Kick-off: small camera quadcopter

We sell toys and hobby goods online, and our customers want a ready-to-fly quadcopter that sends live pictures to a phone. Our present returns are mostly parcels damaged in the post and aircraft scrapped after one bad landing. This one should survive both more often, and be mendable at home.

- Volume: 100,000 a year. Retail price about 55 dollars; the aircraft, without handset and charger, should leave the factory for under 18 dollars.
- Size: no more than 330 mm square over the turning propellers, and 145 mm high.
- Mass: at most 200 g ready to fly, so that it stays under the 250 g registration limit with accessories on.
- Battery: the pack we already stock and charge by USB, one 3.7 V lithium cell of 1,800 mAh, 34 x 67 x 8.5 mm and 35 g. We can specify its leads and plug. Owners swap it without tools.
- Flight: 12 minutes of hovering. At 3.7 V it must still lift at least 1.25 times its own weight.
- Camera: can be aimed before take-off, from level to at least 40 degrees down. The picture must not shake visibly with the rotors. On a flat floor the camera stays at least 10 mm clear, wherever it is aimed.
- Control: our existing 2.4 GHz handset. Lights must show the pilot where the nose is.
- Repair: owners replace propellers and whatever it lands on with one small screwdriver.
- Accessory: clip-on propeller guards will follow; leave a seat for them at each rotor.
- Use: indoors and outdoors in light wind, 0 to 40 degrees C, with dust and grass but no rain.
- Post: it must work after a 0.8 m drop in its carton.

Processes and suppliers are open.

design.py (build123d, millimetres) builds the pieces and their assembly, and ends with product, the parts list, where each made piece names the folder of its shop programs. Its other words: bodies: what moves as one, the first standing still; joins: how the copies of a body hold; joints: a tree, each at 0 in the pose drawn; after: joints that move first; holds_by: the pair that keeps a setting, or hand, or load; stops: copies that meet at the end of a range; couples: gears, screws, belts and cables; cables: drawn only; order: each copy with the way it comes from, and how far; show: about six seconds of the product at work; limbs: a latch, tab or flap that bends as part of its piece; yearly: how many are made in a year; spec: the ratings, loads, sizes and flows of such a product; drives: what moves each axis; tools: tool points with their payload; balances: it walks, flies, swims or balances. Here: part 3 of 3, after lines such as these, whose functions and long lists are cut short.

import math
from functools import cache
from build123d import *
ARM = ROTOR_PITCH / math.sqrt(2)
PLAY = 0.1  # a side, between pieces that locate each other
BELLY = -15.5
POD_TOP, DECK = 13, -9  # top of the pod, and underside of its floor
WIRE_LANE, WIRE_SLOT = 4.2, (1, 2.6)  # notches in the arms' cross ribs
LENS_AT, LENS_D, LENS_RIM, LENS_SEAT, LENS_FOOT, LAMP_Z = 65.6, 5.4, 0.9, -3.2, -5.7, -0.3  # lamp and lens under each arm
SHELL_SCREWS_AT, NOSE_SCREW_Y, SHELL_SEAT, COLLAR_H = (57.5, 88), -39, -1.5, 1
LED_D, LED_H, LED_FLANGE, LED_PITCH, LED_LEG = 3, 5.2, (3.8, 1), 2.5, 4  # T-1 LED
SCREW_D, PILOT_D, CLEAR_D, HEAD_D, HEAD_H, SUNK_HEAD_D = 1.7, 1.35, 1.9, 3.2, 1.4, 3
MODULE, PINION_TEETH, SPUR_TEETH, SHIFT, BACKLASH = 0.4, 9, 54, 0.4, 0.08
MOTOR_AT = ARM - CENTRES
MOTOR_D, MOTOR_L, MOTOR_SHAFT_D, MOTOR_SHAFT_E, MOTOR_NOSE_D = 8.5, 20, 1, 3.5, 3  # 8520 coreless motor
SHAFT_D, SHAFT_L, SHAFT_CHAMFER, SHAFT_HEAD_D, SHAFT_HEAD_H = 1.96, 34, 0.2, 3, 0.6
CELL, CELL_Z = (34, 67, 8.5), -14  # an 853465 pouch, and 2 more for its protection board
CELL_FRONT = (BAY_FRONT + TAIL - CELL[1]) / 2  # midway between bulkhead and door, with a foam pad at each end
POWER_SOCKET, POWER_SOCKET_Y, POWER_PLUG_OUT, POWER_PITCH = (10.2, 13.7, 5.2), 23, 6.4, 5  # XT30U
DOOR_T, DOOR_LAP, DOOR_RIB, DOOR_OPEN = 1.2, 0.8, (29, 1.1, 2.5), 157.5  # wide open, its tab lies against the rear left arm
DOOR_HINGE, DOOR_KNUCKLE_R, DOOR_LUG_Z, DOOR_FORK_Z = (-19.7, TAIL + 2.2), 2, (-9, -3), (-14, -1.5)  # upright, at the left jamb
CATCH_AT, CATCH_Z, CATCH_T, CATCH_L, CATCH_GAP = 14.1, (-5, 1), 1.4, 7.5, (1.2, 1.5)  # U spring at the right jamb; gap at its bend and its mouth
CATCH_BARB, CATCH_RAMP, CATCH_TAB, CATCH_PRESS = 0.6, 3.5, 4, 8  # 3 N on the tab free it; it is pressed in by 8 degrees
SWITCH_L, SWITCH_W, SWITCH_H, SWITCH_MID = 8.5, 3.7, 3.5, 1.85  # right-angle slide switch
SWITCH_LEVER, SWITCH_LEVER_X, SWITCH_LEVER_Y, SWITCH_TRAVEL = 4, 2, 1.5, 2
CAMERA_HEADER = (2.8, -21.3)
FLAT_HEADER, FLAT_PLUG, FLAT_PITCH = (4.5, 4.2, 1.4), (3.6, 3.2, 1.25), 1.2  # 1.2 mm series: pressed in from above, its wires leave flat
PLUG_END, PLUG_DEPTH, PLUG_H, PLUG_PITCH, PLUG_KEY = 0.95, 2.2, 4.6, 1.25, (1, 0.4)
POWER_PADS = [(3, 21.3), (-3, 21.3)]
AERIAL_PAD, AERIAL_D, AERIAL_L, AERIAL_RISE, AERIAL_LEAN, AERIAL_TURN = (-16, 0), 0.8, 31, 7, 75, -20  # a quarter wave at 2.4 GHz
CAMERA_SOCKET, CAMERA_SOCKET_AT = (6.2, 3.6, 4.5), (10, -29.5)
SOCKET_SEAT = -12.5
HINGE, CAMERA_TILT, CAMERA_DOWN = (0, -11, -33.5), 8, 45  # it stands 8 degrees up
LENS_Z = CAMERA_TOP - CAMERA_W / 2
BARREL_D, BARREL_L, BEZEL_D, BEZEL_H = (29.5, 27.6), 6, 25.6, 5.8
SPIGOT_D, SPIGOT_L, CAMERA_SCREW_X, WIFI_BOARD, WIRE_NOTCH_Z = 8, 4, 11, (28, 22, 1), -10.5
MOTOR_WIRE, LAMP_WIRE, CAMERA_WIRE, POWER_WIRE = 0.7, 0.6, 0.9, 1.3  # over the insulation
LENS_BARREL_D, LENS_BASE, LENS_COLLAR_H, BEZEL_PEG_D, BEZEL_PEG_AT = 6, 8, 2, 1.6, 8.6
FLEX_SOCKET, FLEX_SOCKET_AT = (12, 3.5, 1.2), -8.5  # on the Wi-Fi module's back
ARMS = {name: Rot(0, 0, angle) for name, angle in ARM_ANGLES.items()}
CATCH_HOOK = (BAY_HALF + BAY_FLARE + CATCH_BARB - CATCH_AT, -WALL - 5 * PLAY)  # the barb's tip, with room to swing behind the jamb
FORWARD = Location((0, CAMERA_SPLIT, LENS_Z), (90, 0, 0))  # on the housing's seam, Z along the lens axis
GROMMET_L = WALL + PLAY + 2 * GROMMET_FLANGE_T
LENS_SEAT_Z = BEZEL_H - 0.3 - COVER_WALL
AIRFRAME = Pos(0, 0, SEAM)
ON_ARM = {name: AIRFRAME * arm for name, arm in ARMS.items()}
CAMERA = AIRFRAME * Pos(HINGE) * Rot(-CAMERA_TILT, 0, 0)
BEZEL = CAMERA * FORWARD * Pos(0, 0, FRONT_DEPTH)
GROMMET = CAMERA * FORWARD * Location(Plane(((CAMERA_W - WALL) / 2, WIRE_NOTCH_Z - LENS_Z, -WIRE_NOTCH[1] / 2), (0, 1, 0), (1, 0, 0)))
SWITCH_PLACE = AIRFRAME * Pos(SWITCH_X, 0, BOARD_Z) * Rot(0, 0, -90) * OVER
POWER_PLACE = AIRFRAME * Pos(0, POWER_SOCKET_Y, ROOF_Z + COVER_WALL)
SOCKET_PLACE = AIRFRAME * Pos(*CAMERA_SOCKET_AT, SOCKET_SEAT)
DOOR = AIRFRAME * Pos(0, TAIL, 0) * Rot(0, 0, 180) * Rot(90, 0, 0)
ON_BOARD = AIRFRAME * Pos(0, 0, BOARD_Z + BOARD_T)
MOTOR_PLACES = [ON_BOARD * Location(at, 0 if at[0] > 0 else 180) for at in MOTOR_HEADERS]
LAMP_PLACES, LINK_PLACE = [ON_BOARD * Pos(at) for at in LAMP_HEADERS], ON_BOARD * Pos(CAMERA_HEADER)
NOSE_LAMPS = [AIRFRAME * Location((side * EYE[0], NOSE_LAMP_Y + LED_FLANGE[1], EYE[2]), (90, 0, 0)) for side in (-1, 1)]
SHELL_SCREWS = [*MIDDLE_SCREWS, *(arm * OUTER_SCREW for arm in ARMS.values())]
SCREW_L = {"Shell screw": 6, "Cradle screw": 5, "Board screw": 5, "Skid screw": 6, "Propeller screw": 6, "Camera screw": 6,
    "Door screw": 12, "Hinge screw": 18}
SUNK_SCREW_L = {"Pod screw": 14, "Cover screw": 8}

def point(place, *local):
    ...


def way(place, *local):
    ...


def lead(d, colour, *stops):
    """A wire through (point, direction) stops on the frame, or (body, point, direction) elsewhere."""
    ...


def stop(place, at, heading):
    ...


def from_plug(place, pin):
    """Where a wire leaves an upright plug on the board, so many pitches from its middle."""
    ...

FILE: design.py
def arm_leads(arm, motor_place, lamp_place, colours):
    """The motor's pair on the waist side of the arm, and the lamp's pair on the other, each in the notches of the cross ribs."""
    waist = -math.copysign(1, math.prod(way(arm, 1, 0, 0)[:2]))
    leads = []
    for k, colour in enumerate(colours):
        lane, high = waist * WIRE_LANE, 0.5 + 0.8 * k - WIRE_SLOT[1]
        side = waist * (1.2 + 1.2 * (1 - k))
        leads.append(lead(MOTOR_WIRE, colour, stop(motor_place, (FLAT_PLUG[0] / 2, (k - 0.5) * FLAT_PITCH, 1), (1, 0, 0)),
                          stop(arm, (33, lane, high + 4.5), (1, 0, -0.2)), stop(arm, (52, lane, high), (1, 0, 0)),
                          stop(arm, (SHELL_SCREWS_AT[1], lane, high), (1, 0, 0)), stop(arm, (93, lane, high + 4.5), (0.2, 0, 1)),
                          stop(arm, (MOTOR_AT - 6.4, side + waist * 0.8, 7.6), (0.25, -0.15 * waist, 1)),
                          stop(arm, (MOTOR_AT - 3.2, side, DECK + MOTOR_L + 0.5), (1, 0, 0)),
                          stop(arm, (MOTOR_AT + 1, side, DECK + MOTOR_L - 0.1), (1, 0, -0.25))))
    for k, colour in enumerate(("red", "black")):
        lane, high = -waist * WIRE_LANE, 1.3 - 0.8 * k - WIRE_SLOT[1]
        leads.append(lead(LAMP_WIRE, colour, from_plug(lamp_place, k - 0.5),
                          stop(arm, (27, 1.2 * lane, high + 9.7), (1, 0.3 * waist, -0.8)), stop(arm, (36, lane, high + 4.5), (1, 0, -0.3)),
                          stop(arm, (52, lane, high), (1, 0, 0)), stop(arm, (SHELL_SCREWS_AT[0] + 1, lane, high), (1, 0, 0)),
                          stop(arm, (LENS_AT + (k - 0.5) * LED_PITCH, 0, 3), (0.3, waist, 0.3))))
    return leads


def nose_leads(k, colour):
    """From the plug in a service loop of 75 mm, so that the upper shell can be laid aside, to one lamp, and across to the other."""
    leg, apart = (LED_PITCH * (k - 0.5), 0), 0.9 * k
    left, right = NOSE_LAMPS
    loop = lead(LAMP_WIRE, colour, from_plug(LAMP_PLACES[4], k - 0.5), stop(AIRFRAME, (-4.3 + apart, -15, 13.5), (0, 1, 0.1)),
                stop(AIRFRAME, (-4.3 + apart, 3, 15), (0, 1, 0)), stop(AIRFRAME, (1, 8.3 - apart, 15), (1, 0, 0)),
                stop(AIRFRAME, (6.3 - apart, 3, 15), (0, -1, 0)), stop(AIRFRAME, (12.5 - apart, -15, 11.5), (0.3, -1, -0.25)),
                stop(right, (*leg, -LED_LEG), (0, 0, 1)))
    across = lead(LAMP_WIRE, colour, stop(right, (*leg, 1.5 - LED_LEG + apart), (-0.6, 1, 0)),
                  stop(AIRFRAME, (0, -29 - apart, 13.5), (-1, 0, 0)), stop(left, (*leg, 1.5 - LED_LEG + apart), (-0.6, -1, 0)))
    return [loop, across]


def power_leads(side, colour, pad_at):
    """The board's pigtail of 60 mm, folded in the tail, and the cell's lead. The mated plugs follow the cell out of the mouth, and
    are parted in the hand, 30 mm behind the tail."""
    pole, middle = side * POWER_PITCH / 2, POWER_SOCKET[2] / 2
    folded = lambda *stops: [stop(AIRFRAME, (side * x, y, z), (side * u, v, w)) for (x, y, z), (u, v, w) in stops]
    pigtail = lead(POWER_WIRE, colour, stop(ON_BOARD, (*pad_at, 0), (0, 0, 1)),
                   *folded(((5, 27, 12.5), (0.4, 1, 0.1)), ((11.5, 39.5, 5.5), (0.1, 0.1, -1)), ((11.3, 34, 1.6), (0, -1, -0.3)),
                           ((10.8, 23, -1.5), (0, -1, 0)), ((6.6, 18.8, -1.3), (-1, 0, 0))),
                   stop(POWER_PLACE, (pole, 0, middle), (0, 1, 0)))
    cell_lead = lead(POWER_WIRE, colour, stop(AIRFRAME, (side * 7.6, CELL_FRONT + CELL[1] - 1, CELL_Z + CELL[2]), (0, 0, 1)),
                     *folded(((8.6, 40.5, 4.5), (0.2, -1, 0.5)), ((5.5, 35.5, 6.5), (-1, 0, 0.1)), ((2.5, 42, 6.8), (0, 1, 0)),
                             ((2.5, 46.7, 2.9), (0, 0, -1))),
                     stop(POWER_PLACE, (pole, POWER_SOCKET[1] + POWER_PLUG_OUT, middle), (0, -1, 0)))
    return [pigtail, cell_lead]


def camera_leads(k, colour, loop):
    """From the board's plug down to the belly socket, and from the plug in a slack loop to the camera."""
    pin = (k - 1) * PLUG_PITCH
    inside = lead(CAMERA_WIRE, colour, from_plug(LINK_PLACE, k - 1), stop(AIRFRAME, (CAMERA_HEADER[0] + 1.5 + pin, -25.5, 12), (0.4, -1, 0)),
                  stop(AIRFRAME, (CAMERA_SOCKET_AT[0] - 2 + pin, CAMERA_SOCKET_AT[1] - 0.5, 3), (0.3, 0, -1)),
                  stop(SOCKET_PLACE, (pin, 0, CAMERA_SOCKET[2] - SOCKET_SEAT + BELLY), (0, 0, -1)))
    entry = WIRE_NOTCH_Z - LENS_Z + pin
    outside = lead(CAMERA_WIRE, colour, stop(SOCKET_PLACE, (pin, 0, -PLUG_H), (0, 0, -1)),
        *[stop(Pos(), at, heading) for at, heading in loop],
                   *[("camera", *stop(GROMMET, (pin, 0, z), (0, 0, -1))) for z in (2, -GROMMET_L / 2)],
                   ("camera", *stop(CAMERA * FORWARD, (WIFI_BOARD[0] / 2 - 4, entry, 0), (-1, 0, 0.5))))
    return [inside, outside]


CAMERA_LOOPS = {
    "red": [((10.5, -34, 54), (0.4, -0.3, -1)), ((24, -35, 42.5), (1, 0.5, 0)), ((26, -15, 44), (0, 1, 0))],
    "black": [((14, -32.5, 53), (0.8, -0.1, -1)), ((26, -28, 44.5), (1, 0.8, 0.1)), ((28.5, -13, 48), (0, 1, 0))],
    "yellow": [((15, -38, 62), (0.7, -0.7, -0.4)), ((28, -43, 60), (1, 0.1, -0.1)), ((31.5, -32, 58), (-0.1, 1, -0.2)),
        ((31, -10, 51), (0, 1, -0.3))],
}
cables = [wire for each in zip(ON_ARM.values(), MOTOR_PLACES, LAMP_PLACES, 2 * [("white", "black"), ("red", "blue")]) for wire in arm_leads(*each)]
cables += [wire for k, colour in enumerate(("red", "black")) for wire in nose_leads(k, colour)]
cables += [wire for k, (colour, loop) in enumerate(CAMERA_LOOPS.items()) for wire in camera_leads(k, colour, loop)]
cables += [wire for each in zip((1, -1), ("red", "black"), POWER_PADS) for wire in power_leads(*each)]

# The sensor's flex goes round the lower edge of the Wi-Fi module to the socket on its back.
cables.append(lead(0.3, "orange", ("camera", *stop(BEZEL, (0, -LENS_BASE / 2, LENS_SEAT_Z - 7.8), (0, -1, -0.6))),
    *[("camera", *stop(CAMERA * FORWARD, at, heading)) for at, heading in (
        ((0, -10, 7), (0, -1, 0)), ((0, -14.8, 1), (0, 0, -1)), ((0, -13, -2.4), (0, 1, 0)),
        ((0, FLEX_SOCKET_AT - FLEX_SOCKET[1] / 2, -FLEX_SOCKET[2] / 2), (0, 1, 0.2)))]))


# ---------------------------------------------------------------- product

def made(folder, material, finish):
    return {"folder": folder, "material": material, "finish": finish}


def bought(name, material, finish, grams, **more):
    return {"bought": name, "material": material, "finish": finish, "grams": grams, **more}


def copies(piece, count):
    return [f"{piece}-{k + 1}" for k in range(count)]


def put(names, direction, travel):
    return {"put": [names] if isinstance(names, str) else names, "from": direction, "travel": travel}


RED, SILVER, BLACK = "#b80f1e paint", "#d9dadc paint", "#2c2f30 plastic"
MOTOR = "coreless motor 8.5 x 20, shaft 1 x 3.5, 3.7 V, 50000 rpm"
SLIDE_SWITCH = "slide switch SPDT, 8.5 x 3.7, 2 mm travel, lever 4, right angle"
DRIVES = dict(enumerate(ARMS, 1))
PROPELLERS = {1: "Propeller A-1", 2: "Propeller B-1", 3: "Propeller A-2", 4: "Propeller B-2"}
ABOVE, BELOW, BEHIND, AHEAD = [0, 0, 1], [0, 0, -1], [0, 1, 0], [0, -1, 0]
MATED = [("Camera plug-1", "Camera socket-1"), ("Camera plug-2", "Camera header-1"), ("Power plug-1", "Power socket-1"),
         *zip(copies("Motor plug", 4) + copies("Lamp plug", 5), copies("Motor header", 4) + copies("Lamp header", 5))]
HEADERS = [*copies("Motor header", 4), *copies("Lamp header", 5), "Camera header-1"]
LENS_WAY, BACK_WAY = way(BEZEL, 0, 0, 1), way(BEZEL, 0, 0, -1)


def spin(turns):
    return {f"{name} rotor": 360 * turns * (1 if "A" in PROPELLERS[k] else -1) for k, name in DRIVES.items()}


product = {
    "name": "Scorpion QY66 camera quadcopter",
    "yearly": 100000,
    "balances": True,
    "pieces": {
        "Lower shell": made("lower_shell", "ABS", RED),
        "Upper shell": made("upper_shell", "ABS", RED),
        "Arm vent": made("arm_vent", "ABS", SILVER),
        "Arm lens": made("arm_lens", "PC", "clear"),
        "Gear cover": made("gear_cover", "ABS", RED),
        "Skid": made("skid", "PP", BLACK),
        "Pinion": made("pinion", "brass C360", "brass"),
        "Spur gear": made("spur_gear", "acetal (POM)", "white plastic"),
        "Rotor shaft": made("rotor_shaft", "stainless steel 420", "steel"),
        "Shaft sleeve": made("shaft_sleeve", "acetal (POM)", "white plastic"),
        "Propeller A": made("propeller_a", "PP", BLACK),
        "Propeller B": made("propeller_b", "PP", BLACK),
        "Propeller cap": made("propeller_cap", "ABS", "chrome"),  # vacuum metallised and lacquered
        "Battery cradle": made("battery_cradle", "ABS", "black plastic"),
        "Battery door": made("battery_door", "ABS", RED),
        "Cell pad": made("cell_pad", "foam", "black foam"),
        "Flight board": made("flight_board", "FR4", "green"),
        "Barometer foam": made("barometer_foam", "foam", "black foam"),
        "Upper plate": made("upper_plate", "ABS", SILVER),
        "Lower plate": made("lower_plate", "ABS", SILVER),
        "Damper": made("damper", "silicone", "black rubber"),
        "Camera front": made("camera_front", "ABS", SILVER),
        "Camera back": made("camera_back", "ABS", SILVER),
        "Grommet": made("grommet", "silicone", "light grey rubber"),
        "Side drum": made("side_drum", "ABS", SILVER),
        "Bezel": made("bezel", "ABS", "black plastic"),
        "Arm lamp": {"bought": "LED 3", "finish": "clear"},
        "Nose lamp": {"bought": "LED 3", "finish": "white plastic"},
        "Bush": bought("sintered bronze bush 2 x 4 x 3", "sintered bronze, oil-soaked", "bronze", 0.18),
        "Motor can": bought(MOTOR, "steel, nickel plated", "nickel", 5.47),
        "Motor shaft": bought(MOTOR, "stainless steel", "steel", 0.18),
        "Flight cell": bought("lithium polymer flight cell 853465, 3.7 V, 1800 mAh, 15 C, with protection board and thermistor",
            "foil pouch", "silver foil", 35),
        "Power socket": bought("XT30U-M connector, 2 pins, 15 A", "nylon", "yellow plastic", 0.9),
        "Power plug": bought("XT30U-F connector, 2 pins, 15 A", "nylon", "yellow plastic", 0.7),
        "Barometer": bought("pressure sensor BMP280, LGA 2 x 2.5", "steel", "nickel", 0.01),
        "Aerial": bought(f"insulated aerial wire {AERIAL_D} x {AERIAL_L}", "copper", "white plastic", 0.04),
        "Power switch": bought(SLIDE_SWITCH, "zinc steel", "zinc steel", 0.24),
        "Switch lever": bought(SLIDE_SWITCH, "pom", "black plastic", 0.04),
        "Camera socket": bought("wire socket, 3 pins, 1.25 mm pitch", "nylon", "white plastic", 0.12),
        "Camera plug": bought("wire plug, 3 pins, 1.25 mm pitch", "nylon", "white plastic", 0.08),
        "Camera header": bought("upright board header, keyed, 3 pins, 1.25 mm pitch, 1 A", "nylon", "white plastic", 0.09),
        "Lamp header": bought("upright board header, keyed, 2 pins, 1.25 mm pitch, 1 A", "nylon", "white plastic", 0.07),
        "Lamp plug": bought("wire plug, keyed, 2 pins, 1.25 mm pitch, 1 A", "nylon", "white plastic", 0.05),
        "Motor header": bought("flat board header, keyed, 2 pins, 1.2 mm pitch, 3 A", "nylon", "black plastic", 0.04),
        "Motor plug": bought("flat wire plug, keyed, 2 pins, 1.2 mm pitch, 3 A", "nylon", "black plastic", 0.03),
        "Lens module": bought("camera sensor 0.3 MP with lens, on a flex", "glass and plastic", "#2a1420 plastic", 0.6),
        "Wi-Fi module": bought("Wi-Fi video module 2.4 GHz with printed aerial, 3.7 V 1 W", "FR4", "blue plastic", 2.2),
        **{name: {"bought": f"TAPPING {SCREW_D}x{length}"} for name, length in SCREW_L.items()},
        **{name: bought(f"countersunk screw for plastics {SCREW_D} x {length}", "steel", "zinc steel", 0.018 * length,
                        threads=[{"male": True, "d": SCREW_D, "pitch": -0.7, "from": [0, 0, -1],
                            "to": [0, 0, -length]}]) for name, length in SUNK_SCREW_L.items()},
    },
    "bodies": {
        "frame": ["Lower shell-1"],
        **{f"{name} rotor": [PROPELLERS[k], *(f"{piece}-{k}"
            for piece in ("Spur gear", "Rotor shaft", "Shaft sleeve", "Propeller screw", "Propeller cap"))] for k, name in DRIVES.items()},
        **{f"{name} motor": [f"Motor shaft-{k}", f"Pinion-{k}"] for k, name in DRIVES.items()},
        "camera": ["Camera front-1", "Camera back-1", "Side drum-1", "Bezel-1", "Lens module-1", "Wi-Fi module-1", "Grommet-1",
            *copies("Camera screw", 2)],
        "switch lever": ["Switch lever-1"],
        "door": ["Battery door-1", "Cell pad-2", "Door screw-1"],
    },
    "joins": [
        *[[bush, "Lower shell-1", "press"] for bush in copies("Bush", 8)],  # each lies between its shoulder and the spur or sleeve
        *[join for k in DRIVES for join in (
            [f"Motor can-{k}", "Lower shell-1", "press"], [f"Pinion-{k}", f"Motor shaft-{k}", "press"],
            [f"Spur gear-{k}", f"Rotor shaft-{k}", "press"], [f"Shaft sleeve-{k}", f"Rotor shaft-{k}", "press"],
            [f"Propeller cap-{k}", PROPELLERS[k], "snap"], [f"Arm vent-{k}", "Upper shell-1", "glue"],
            [f"Arm lens-{k}", "Lower shell-1", "glue"], [f"Arm lamp-{k}", f"Arm lens-{k}", "glue"])],
        *[[lamp, "Upper shell-1", "glue"] for lamp in copies("Nose lamp", 2)],
        # The dampers' soft heads are folded and pulled through the plates
        *[[damper, plate, "snap"] for damper in copies("Damper", 4) for plate in ("Upper plate-1", "Lower plate-1")],
        ["Upper plate-1", "Lower shell-1", "snap"],
        ["Cell pad-1", "Lower shell-1", "glue"], ["Cell pad-2", "Battery door-1", "glue"],  # self-adhesive
        # These are placed and soldered with the board's other parts, not afterwards
        *[[part, "Flight board-1", "solder"] for part in ("Barometer-1", *HEADERS)],
        ["Barometer foam-1", "Flight board-1", "glue"],  # at its rim only: the sensor breathes through the open cells
        ["Power switch-1", "Flight board-1", "solder"],
        ["Aerial-1", "Flight board-1", "solder"],
        ["Power socket-1", "Battery cradle-1", "rests"],  # loose on its pigtail
        ["Camera socket-1", "Lower shell-1", "glue"],
        *[[plug, socket, "press"] for plug, socket in MATED],  # plugged in by hand and held by their sprung contacts
        ["Side drum-1", "Camera front-1", "glue"],
        ["Bezel-1", "Camera front-1", "glue"],
        ["Lens module-1", "Bezel-1", "glue"],
    ],
    "joints": [
        *[{"name": f"{name} rotor", "type": "hinge", "on": "frame", "moves": f"{name} rotor", "at": point(arm, ARM, 0, 0),
            "axis": ABOVE} for name, arm in ON_ARM.items()],
        *[{"name": f"{name} motor", "type": "hinge", "on": "frame", "moves": f"{name} motor", "at": point(arm, MOTOR_AT, 0, 0),
            "axis": ABOVE} for name, arm in ON_ARM.items()],
        {"name": "camera tilt", "type": "hinge", "on": "frame", "moves": "camera", "at": point(CAMERA, 0, 0, 0), "axis": [1, 0, 0],
         "range": [0, CAMERA_TILT + CAMERA_DOWN], "holds_by": ["Lower plate-1", "Camera front-1"]},
        {"name": "power switch", "type": "slide", "on": "frame", "moves": "switch lever", "at": point(SWITCH_PLACE, 0, 0, SWITCH_MID),
         "axis": way(SWITCH_PLACE, 1, 0, 0), "range": [0, SWITCH_TRAVEL], "holds_by": ["Power switch-1", "Switch lever-1"]},
        {"name": "door", "type": "hinge", "on": "frame", "moves": "door", "at": point(AIRFRAME, *DOOR_HINGE, 0), "axis": ABOVE,
         "range": [0, DOOR_OPEN], "after": {"door catch": CATCH_PRESS}, "holds_by": ["Battery door-1", "Lower shell-1"]},
    ],
    "limbs": [{"name": "door catch", "of": "Battery door-1", "range": [0, CATCH_PRESS],
               "box": [[-CATCH_AT - CATCH_HOOK[0] - PLAY, CATCH_Z[0] - PLAY, -2 * CATCH_L], [-CATCH_AT, CATCH_Z[1] + PLAY, CATCH_TAB + PLAY]],
               "at": point(DOOR, -CATCH_AT, sum(CATCH_Z) / 2, -CATCH_L - (CATCH_GAP[0] + CATCH_T) / 2), "axis": ABOVE}],
    "stops": [*[{"joint": "camera tilt", "at": at, "between": ["Camera front-1", "Lower plate-1"]} for at in (0, CAMERA_TILT + CAMERA_DOWN)],
              *[{"joint": "door", "at": at, "between": [part, "Lower shell-1"]} for at, part in ((0, "Battery door-1"), (DOOR_OPEN, "door catch"))]],
    "couples": [{"follows": f"{name} motor", "drive": f"{name} rotor", "ratio": -SPUR_TEETH / PINION_TEETH,
        "between": [f"Pinion-{k}", f"Spur gear-{k}"]} for k, name in DRIVES.items()],
    # The motor (0.41 ohm, 0.71 mN m an amp) gives 0.93 mN m rated and 1.5 peak, through 6 to 1 at 90 %. Hovering takes 4.4 mN m at 4770 rpm.
    # Flat out, with 50 milliohms in cell and leads, a rotor lifts 60 g at 5630 rpm on 3.7 V, and 74 g at 6250 rpm on a full cell.
    "drives": [{"joint": f"{name} rotor", "by": [f"Motor can-{k}", f"Motor shaft-{k}"], "rated": 0.005, "peak": 0.008,
        "speed": 6300 * 6} for k, name in DRIVES.items()],
    "tools": [{"on": "Lens module-1", "at": point(BEZEL, 0, 0, BEZEL_H), "payload_kg": 0}],  # it carries only its own camera
    # Rails: the cell gives 3.7 V, 6.2 A hovering and 9.7 A at most, through the XT30 plugs and a 22 AWG silicone pigtail to J1 of the board.
    #   Its protection board cuts off a short or a deep discharge; it is taken out to be charged.
    #   Shunt R17 measures that current. A blocked rotor adds over 5 A, and the controller then stops all four motors.
    #   The slide switch works MOSFET Q6, which feeds the camera and regulator U5: 3.0 V, 40 mA, for the controller, sensors and radio.
    #   Switched off, resistors hold every gate low, which cuts all four drives.
    # Motors: 2.3 A each flat out, by the low-side MOSFETs Q1 to Q4 (60 A, for a 3 V gate) with 3 A flyback diodes, from the 3 A headers J2 to J5,
    #   on a 28 AWG pair along each arm. Their plugs fit no lamp's header.
    #   White and black leads go to the anticlockwise rotors, red and blue to the clockwise ones. There are no brakes or encoders.
    # Lamps: six LEDs, 7 mA each, by Q5, on 30 AWG pairs: one from each of J6 to J9 along the arms, and two in the nose from J10.
    # Camera: 3.7 V, 0.3 A, ground and shutter, from J11 through the belly socket and the three loose wires to the Wi-Fi module.
    # Sensors: inertial unit U2, barometer U3 and radio U4 with its wire aerial are on the board.
    "cables": cables,
    # Motors, lamps and the belly socket come with their leads and plugs. The pigtail is soldered to the board, and held there by a dab
    # of hot melt, before the board goes in. The flex is plugged in before the camera's back goes on.
    "order": [
        {"put": ["Lower shell-1"]},
        put(copies("Bush", 8)[:4], BELOW, 10),
        put(copies("Bush", 8)[4:], ABOVE, 6),
        *[step for k in DRIVES for step in (
            {"group": f"spindle {k}", "steps": [{"put": [f"Rotor shaft-{k}"]}, put(f"Spur gear-{k}", ABOVE, SHAFT_L + 2)]},
            put(f"@spindle {k}", BELOW, 40),
            {"group": f"motor {k}", "steps": [{"put": [f"Motor can-{k}", f"Motor shaft-{k}"]}, put(f"Pinion-{k}", BELOW, 5)]},
            put(f"@motor {k}", ABOVE, 25))],
        put(copies("Shaft sleeve", 4), ABOVE, 16),
        put(copies("Arm lens", 4), ABOVE, 12),
        put(copies("Arm lamp", 4), ABOVE, 10),
        put("Camera socket-1", ABOVE, 20),
        {"put": ["Cell pad-1"], "path": [[0, 3, 0], [0, 3, 20]]},
        put("Battery cradle-1", ABOVE, 15),
        put(copies("Cradle screw", 4), ABOVE, 12),
        put("Power socket-1", ABOVE, 8),
        {"group": "board", "steps": [
            {"put": ["Flight board-1"]}, put(["Barometer-1", *HEADERS], ABOVE, 7),
            put(["Power switch-1", "Switch lever-1"], BELOW, 6), put(["Barometer foam-1", "Aerial-1"], ABOVE, 7)]},
        put("@board", ABOVE, 12),
        put(copies("Board screw", 4), ABOVE, 10),
        put([*copies("Motor plug", 4), *copies("Lamp plug", 5), "Camera plug-2"], ABOVE, 4),
        {"group": "top", "steps": [{"put": ["Upper shell-1"]}, put(copies("Arm vent", 4), ABOVE, 12),
            {"put": copies("Nose lamp", 2), "path": [[0, 6, 0], [0, 6, -14]]}]},
        put("@top", ABOVE, 35),
        put(copies("Shell screw", len(SHELL_SCREWS)), BELOW, 22),
        put(copies("Gear cover", 4), BELOW, 8),
        put(copies("Pod screw", 4) + copies("Cover screw", 4), BELOW, 18),
        put(copies("Skid", 2), BELOW, 10),
        put(copies("Skid screw", 4), BELOW, 10),
        {"group": "camera", "steps": [
            {"put": ["Camera front-1"]}, put("Bezel-1", LENS_WAY, 10), put("Lens module-1", BACK_WAY, 20), put("Side drum-1", [-1, 0, 0], 8),
            put("Wi-Fi module-1", BACK_WAY, 6), put("Grommet-1", BACK_WAY, 4), put("Camera back-1", BACK_WAY, 16),
            put(copies("Camera screw", 2), BACK_WAY, 18)]},
        {"group": "mount", "steps": [
            {"put": ["Lower plate-1"]}, put(copies("Damper", 4), ABOVE, 6), put("Upper plate-1", ABOVE, 6),
            put("@camera", BELOW, 10), put("Hinge screw-1", [1, 0, 0], 22)]},
        put("@mount", AHEAD, 65),
        put("Camera plug-1", BELOW, 4),
        put("Flight cell-1", BEHIND, 80),
        put("Power plug-1", BEHIND, 22),
        {"group": "door", "steps": [{"put": ["Battery door-1"]}, put("Cell pad-2", AHEAD, 10)]},
        put("@door", BEHIND, 14),
        put("Door screw-1", ABOVE, 16),
        put(list(PROPELLERS.values()), ABOVE, 18),
        put(copies("Propeller screw", 4), ABOVE, 14),
        put(copies("Propeller cap", 4), ABOVE, 6),
    ],
    "show": [
        {"move": {"power switch": SWITCH_TRAVEL}, "seconds": 0.4},
        {"light": True, "seconds": 0.3},
        {"move": spin(2), "seconds": 1.3},
        {"move": spin(7) | {"camera tilt": CAMERA_TILT + CAMERA_DOWN}, "seconds": 2, "steady": True},
        {"move": spin(12) | {"camera tilt": 0}, "seconds": 2, "steady": True},
    ],
    "spec": {"grams": 153, "volts": 3.7, "watts": 16, "run_hours": 0.2},
}
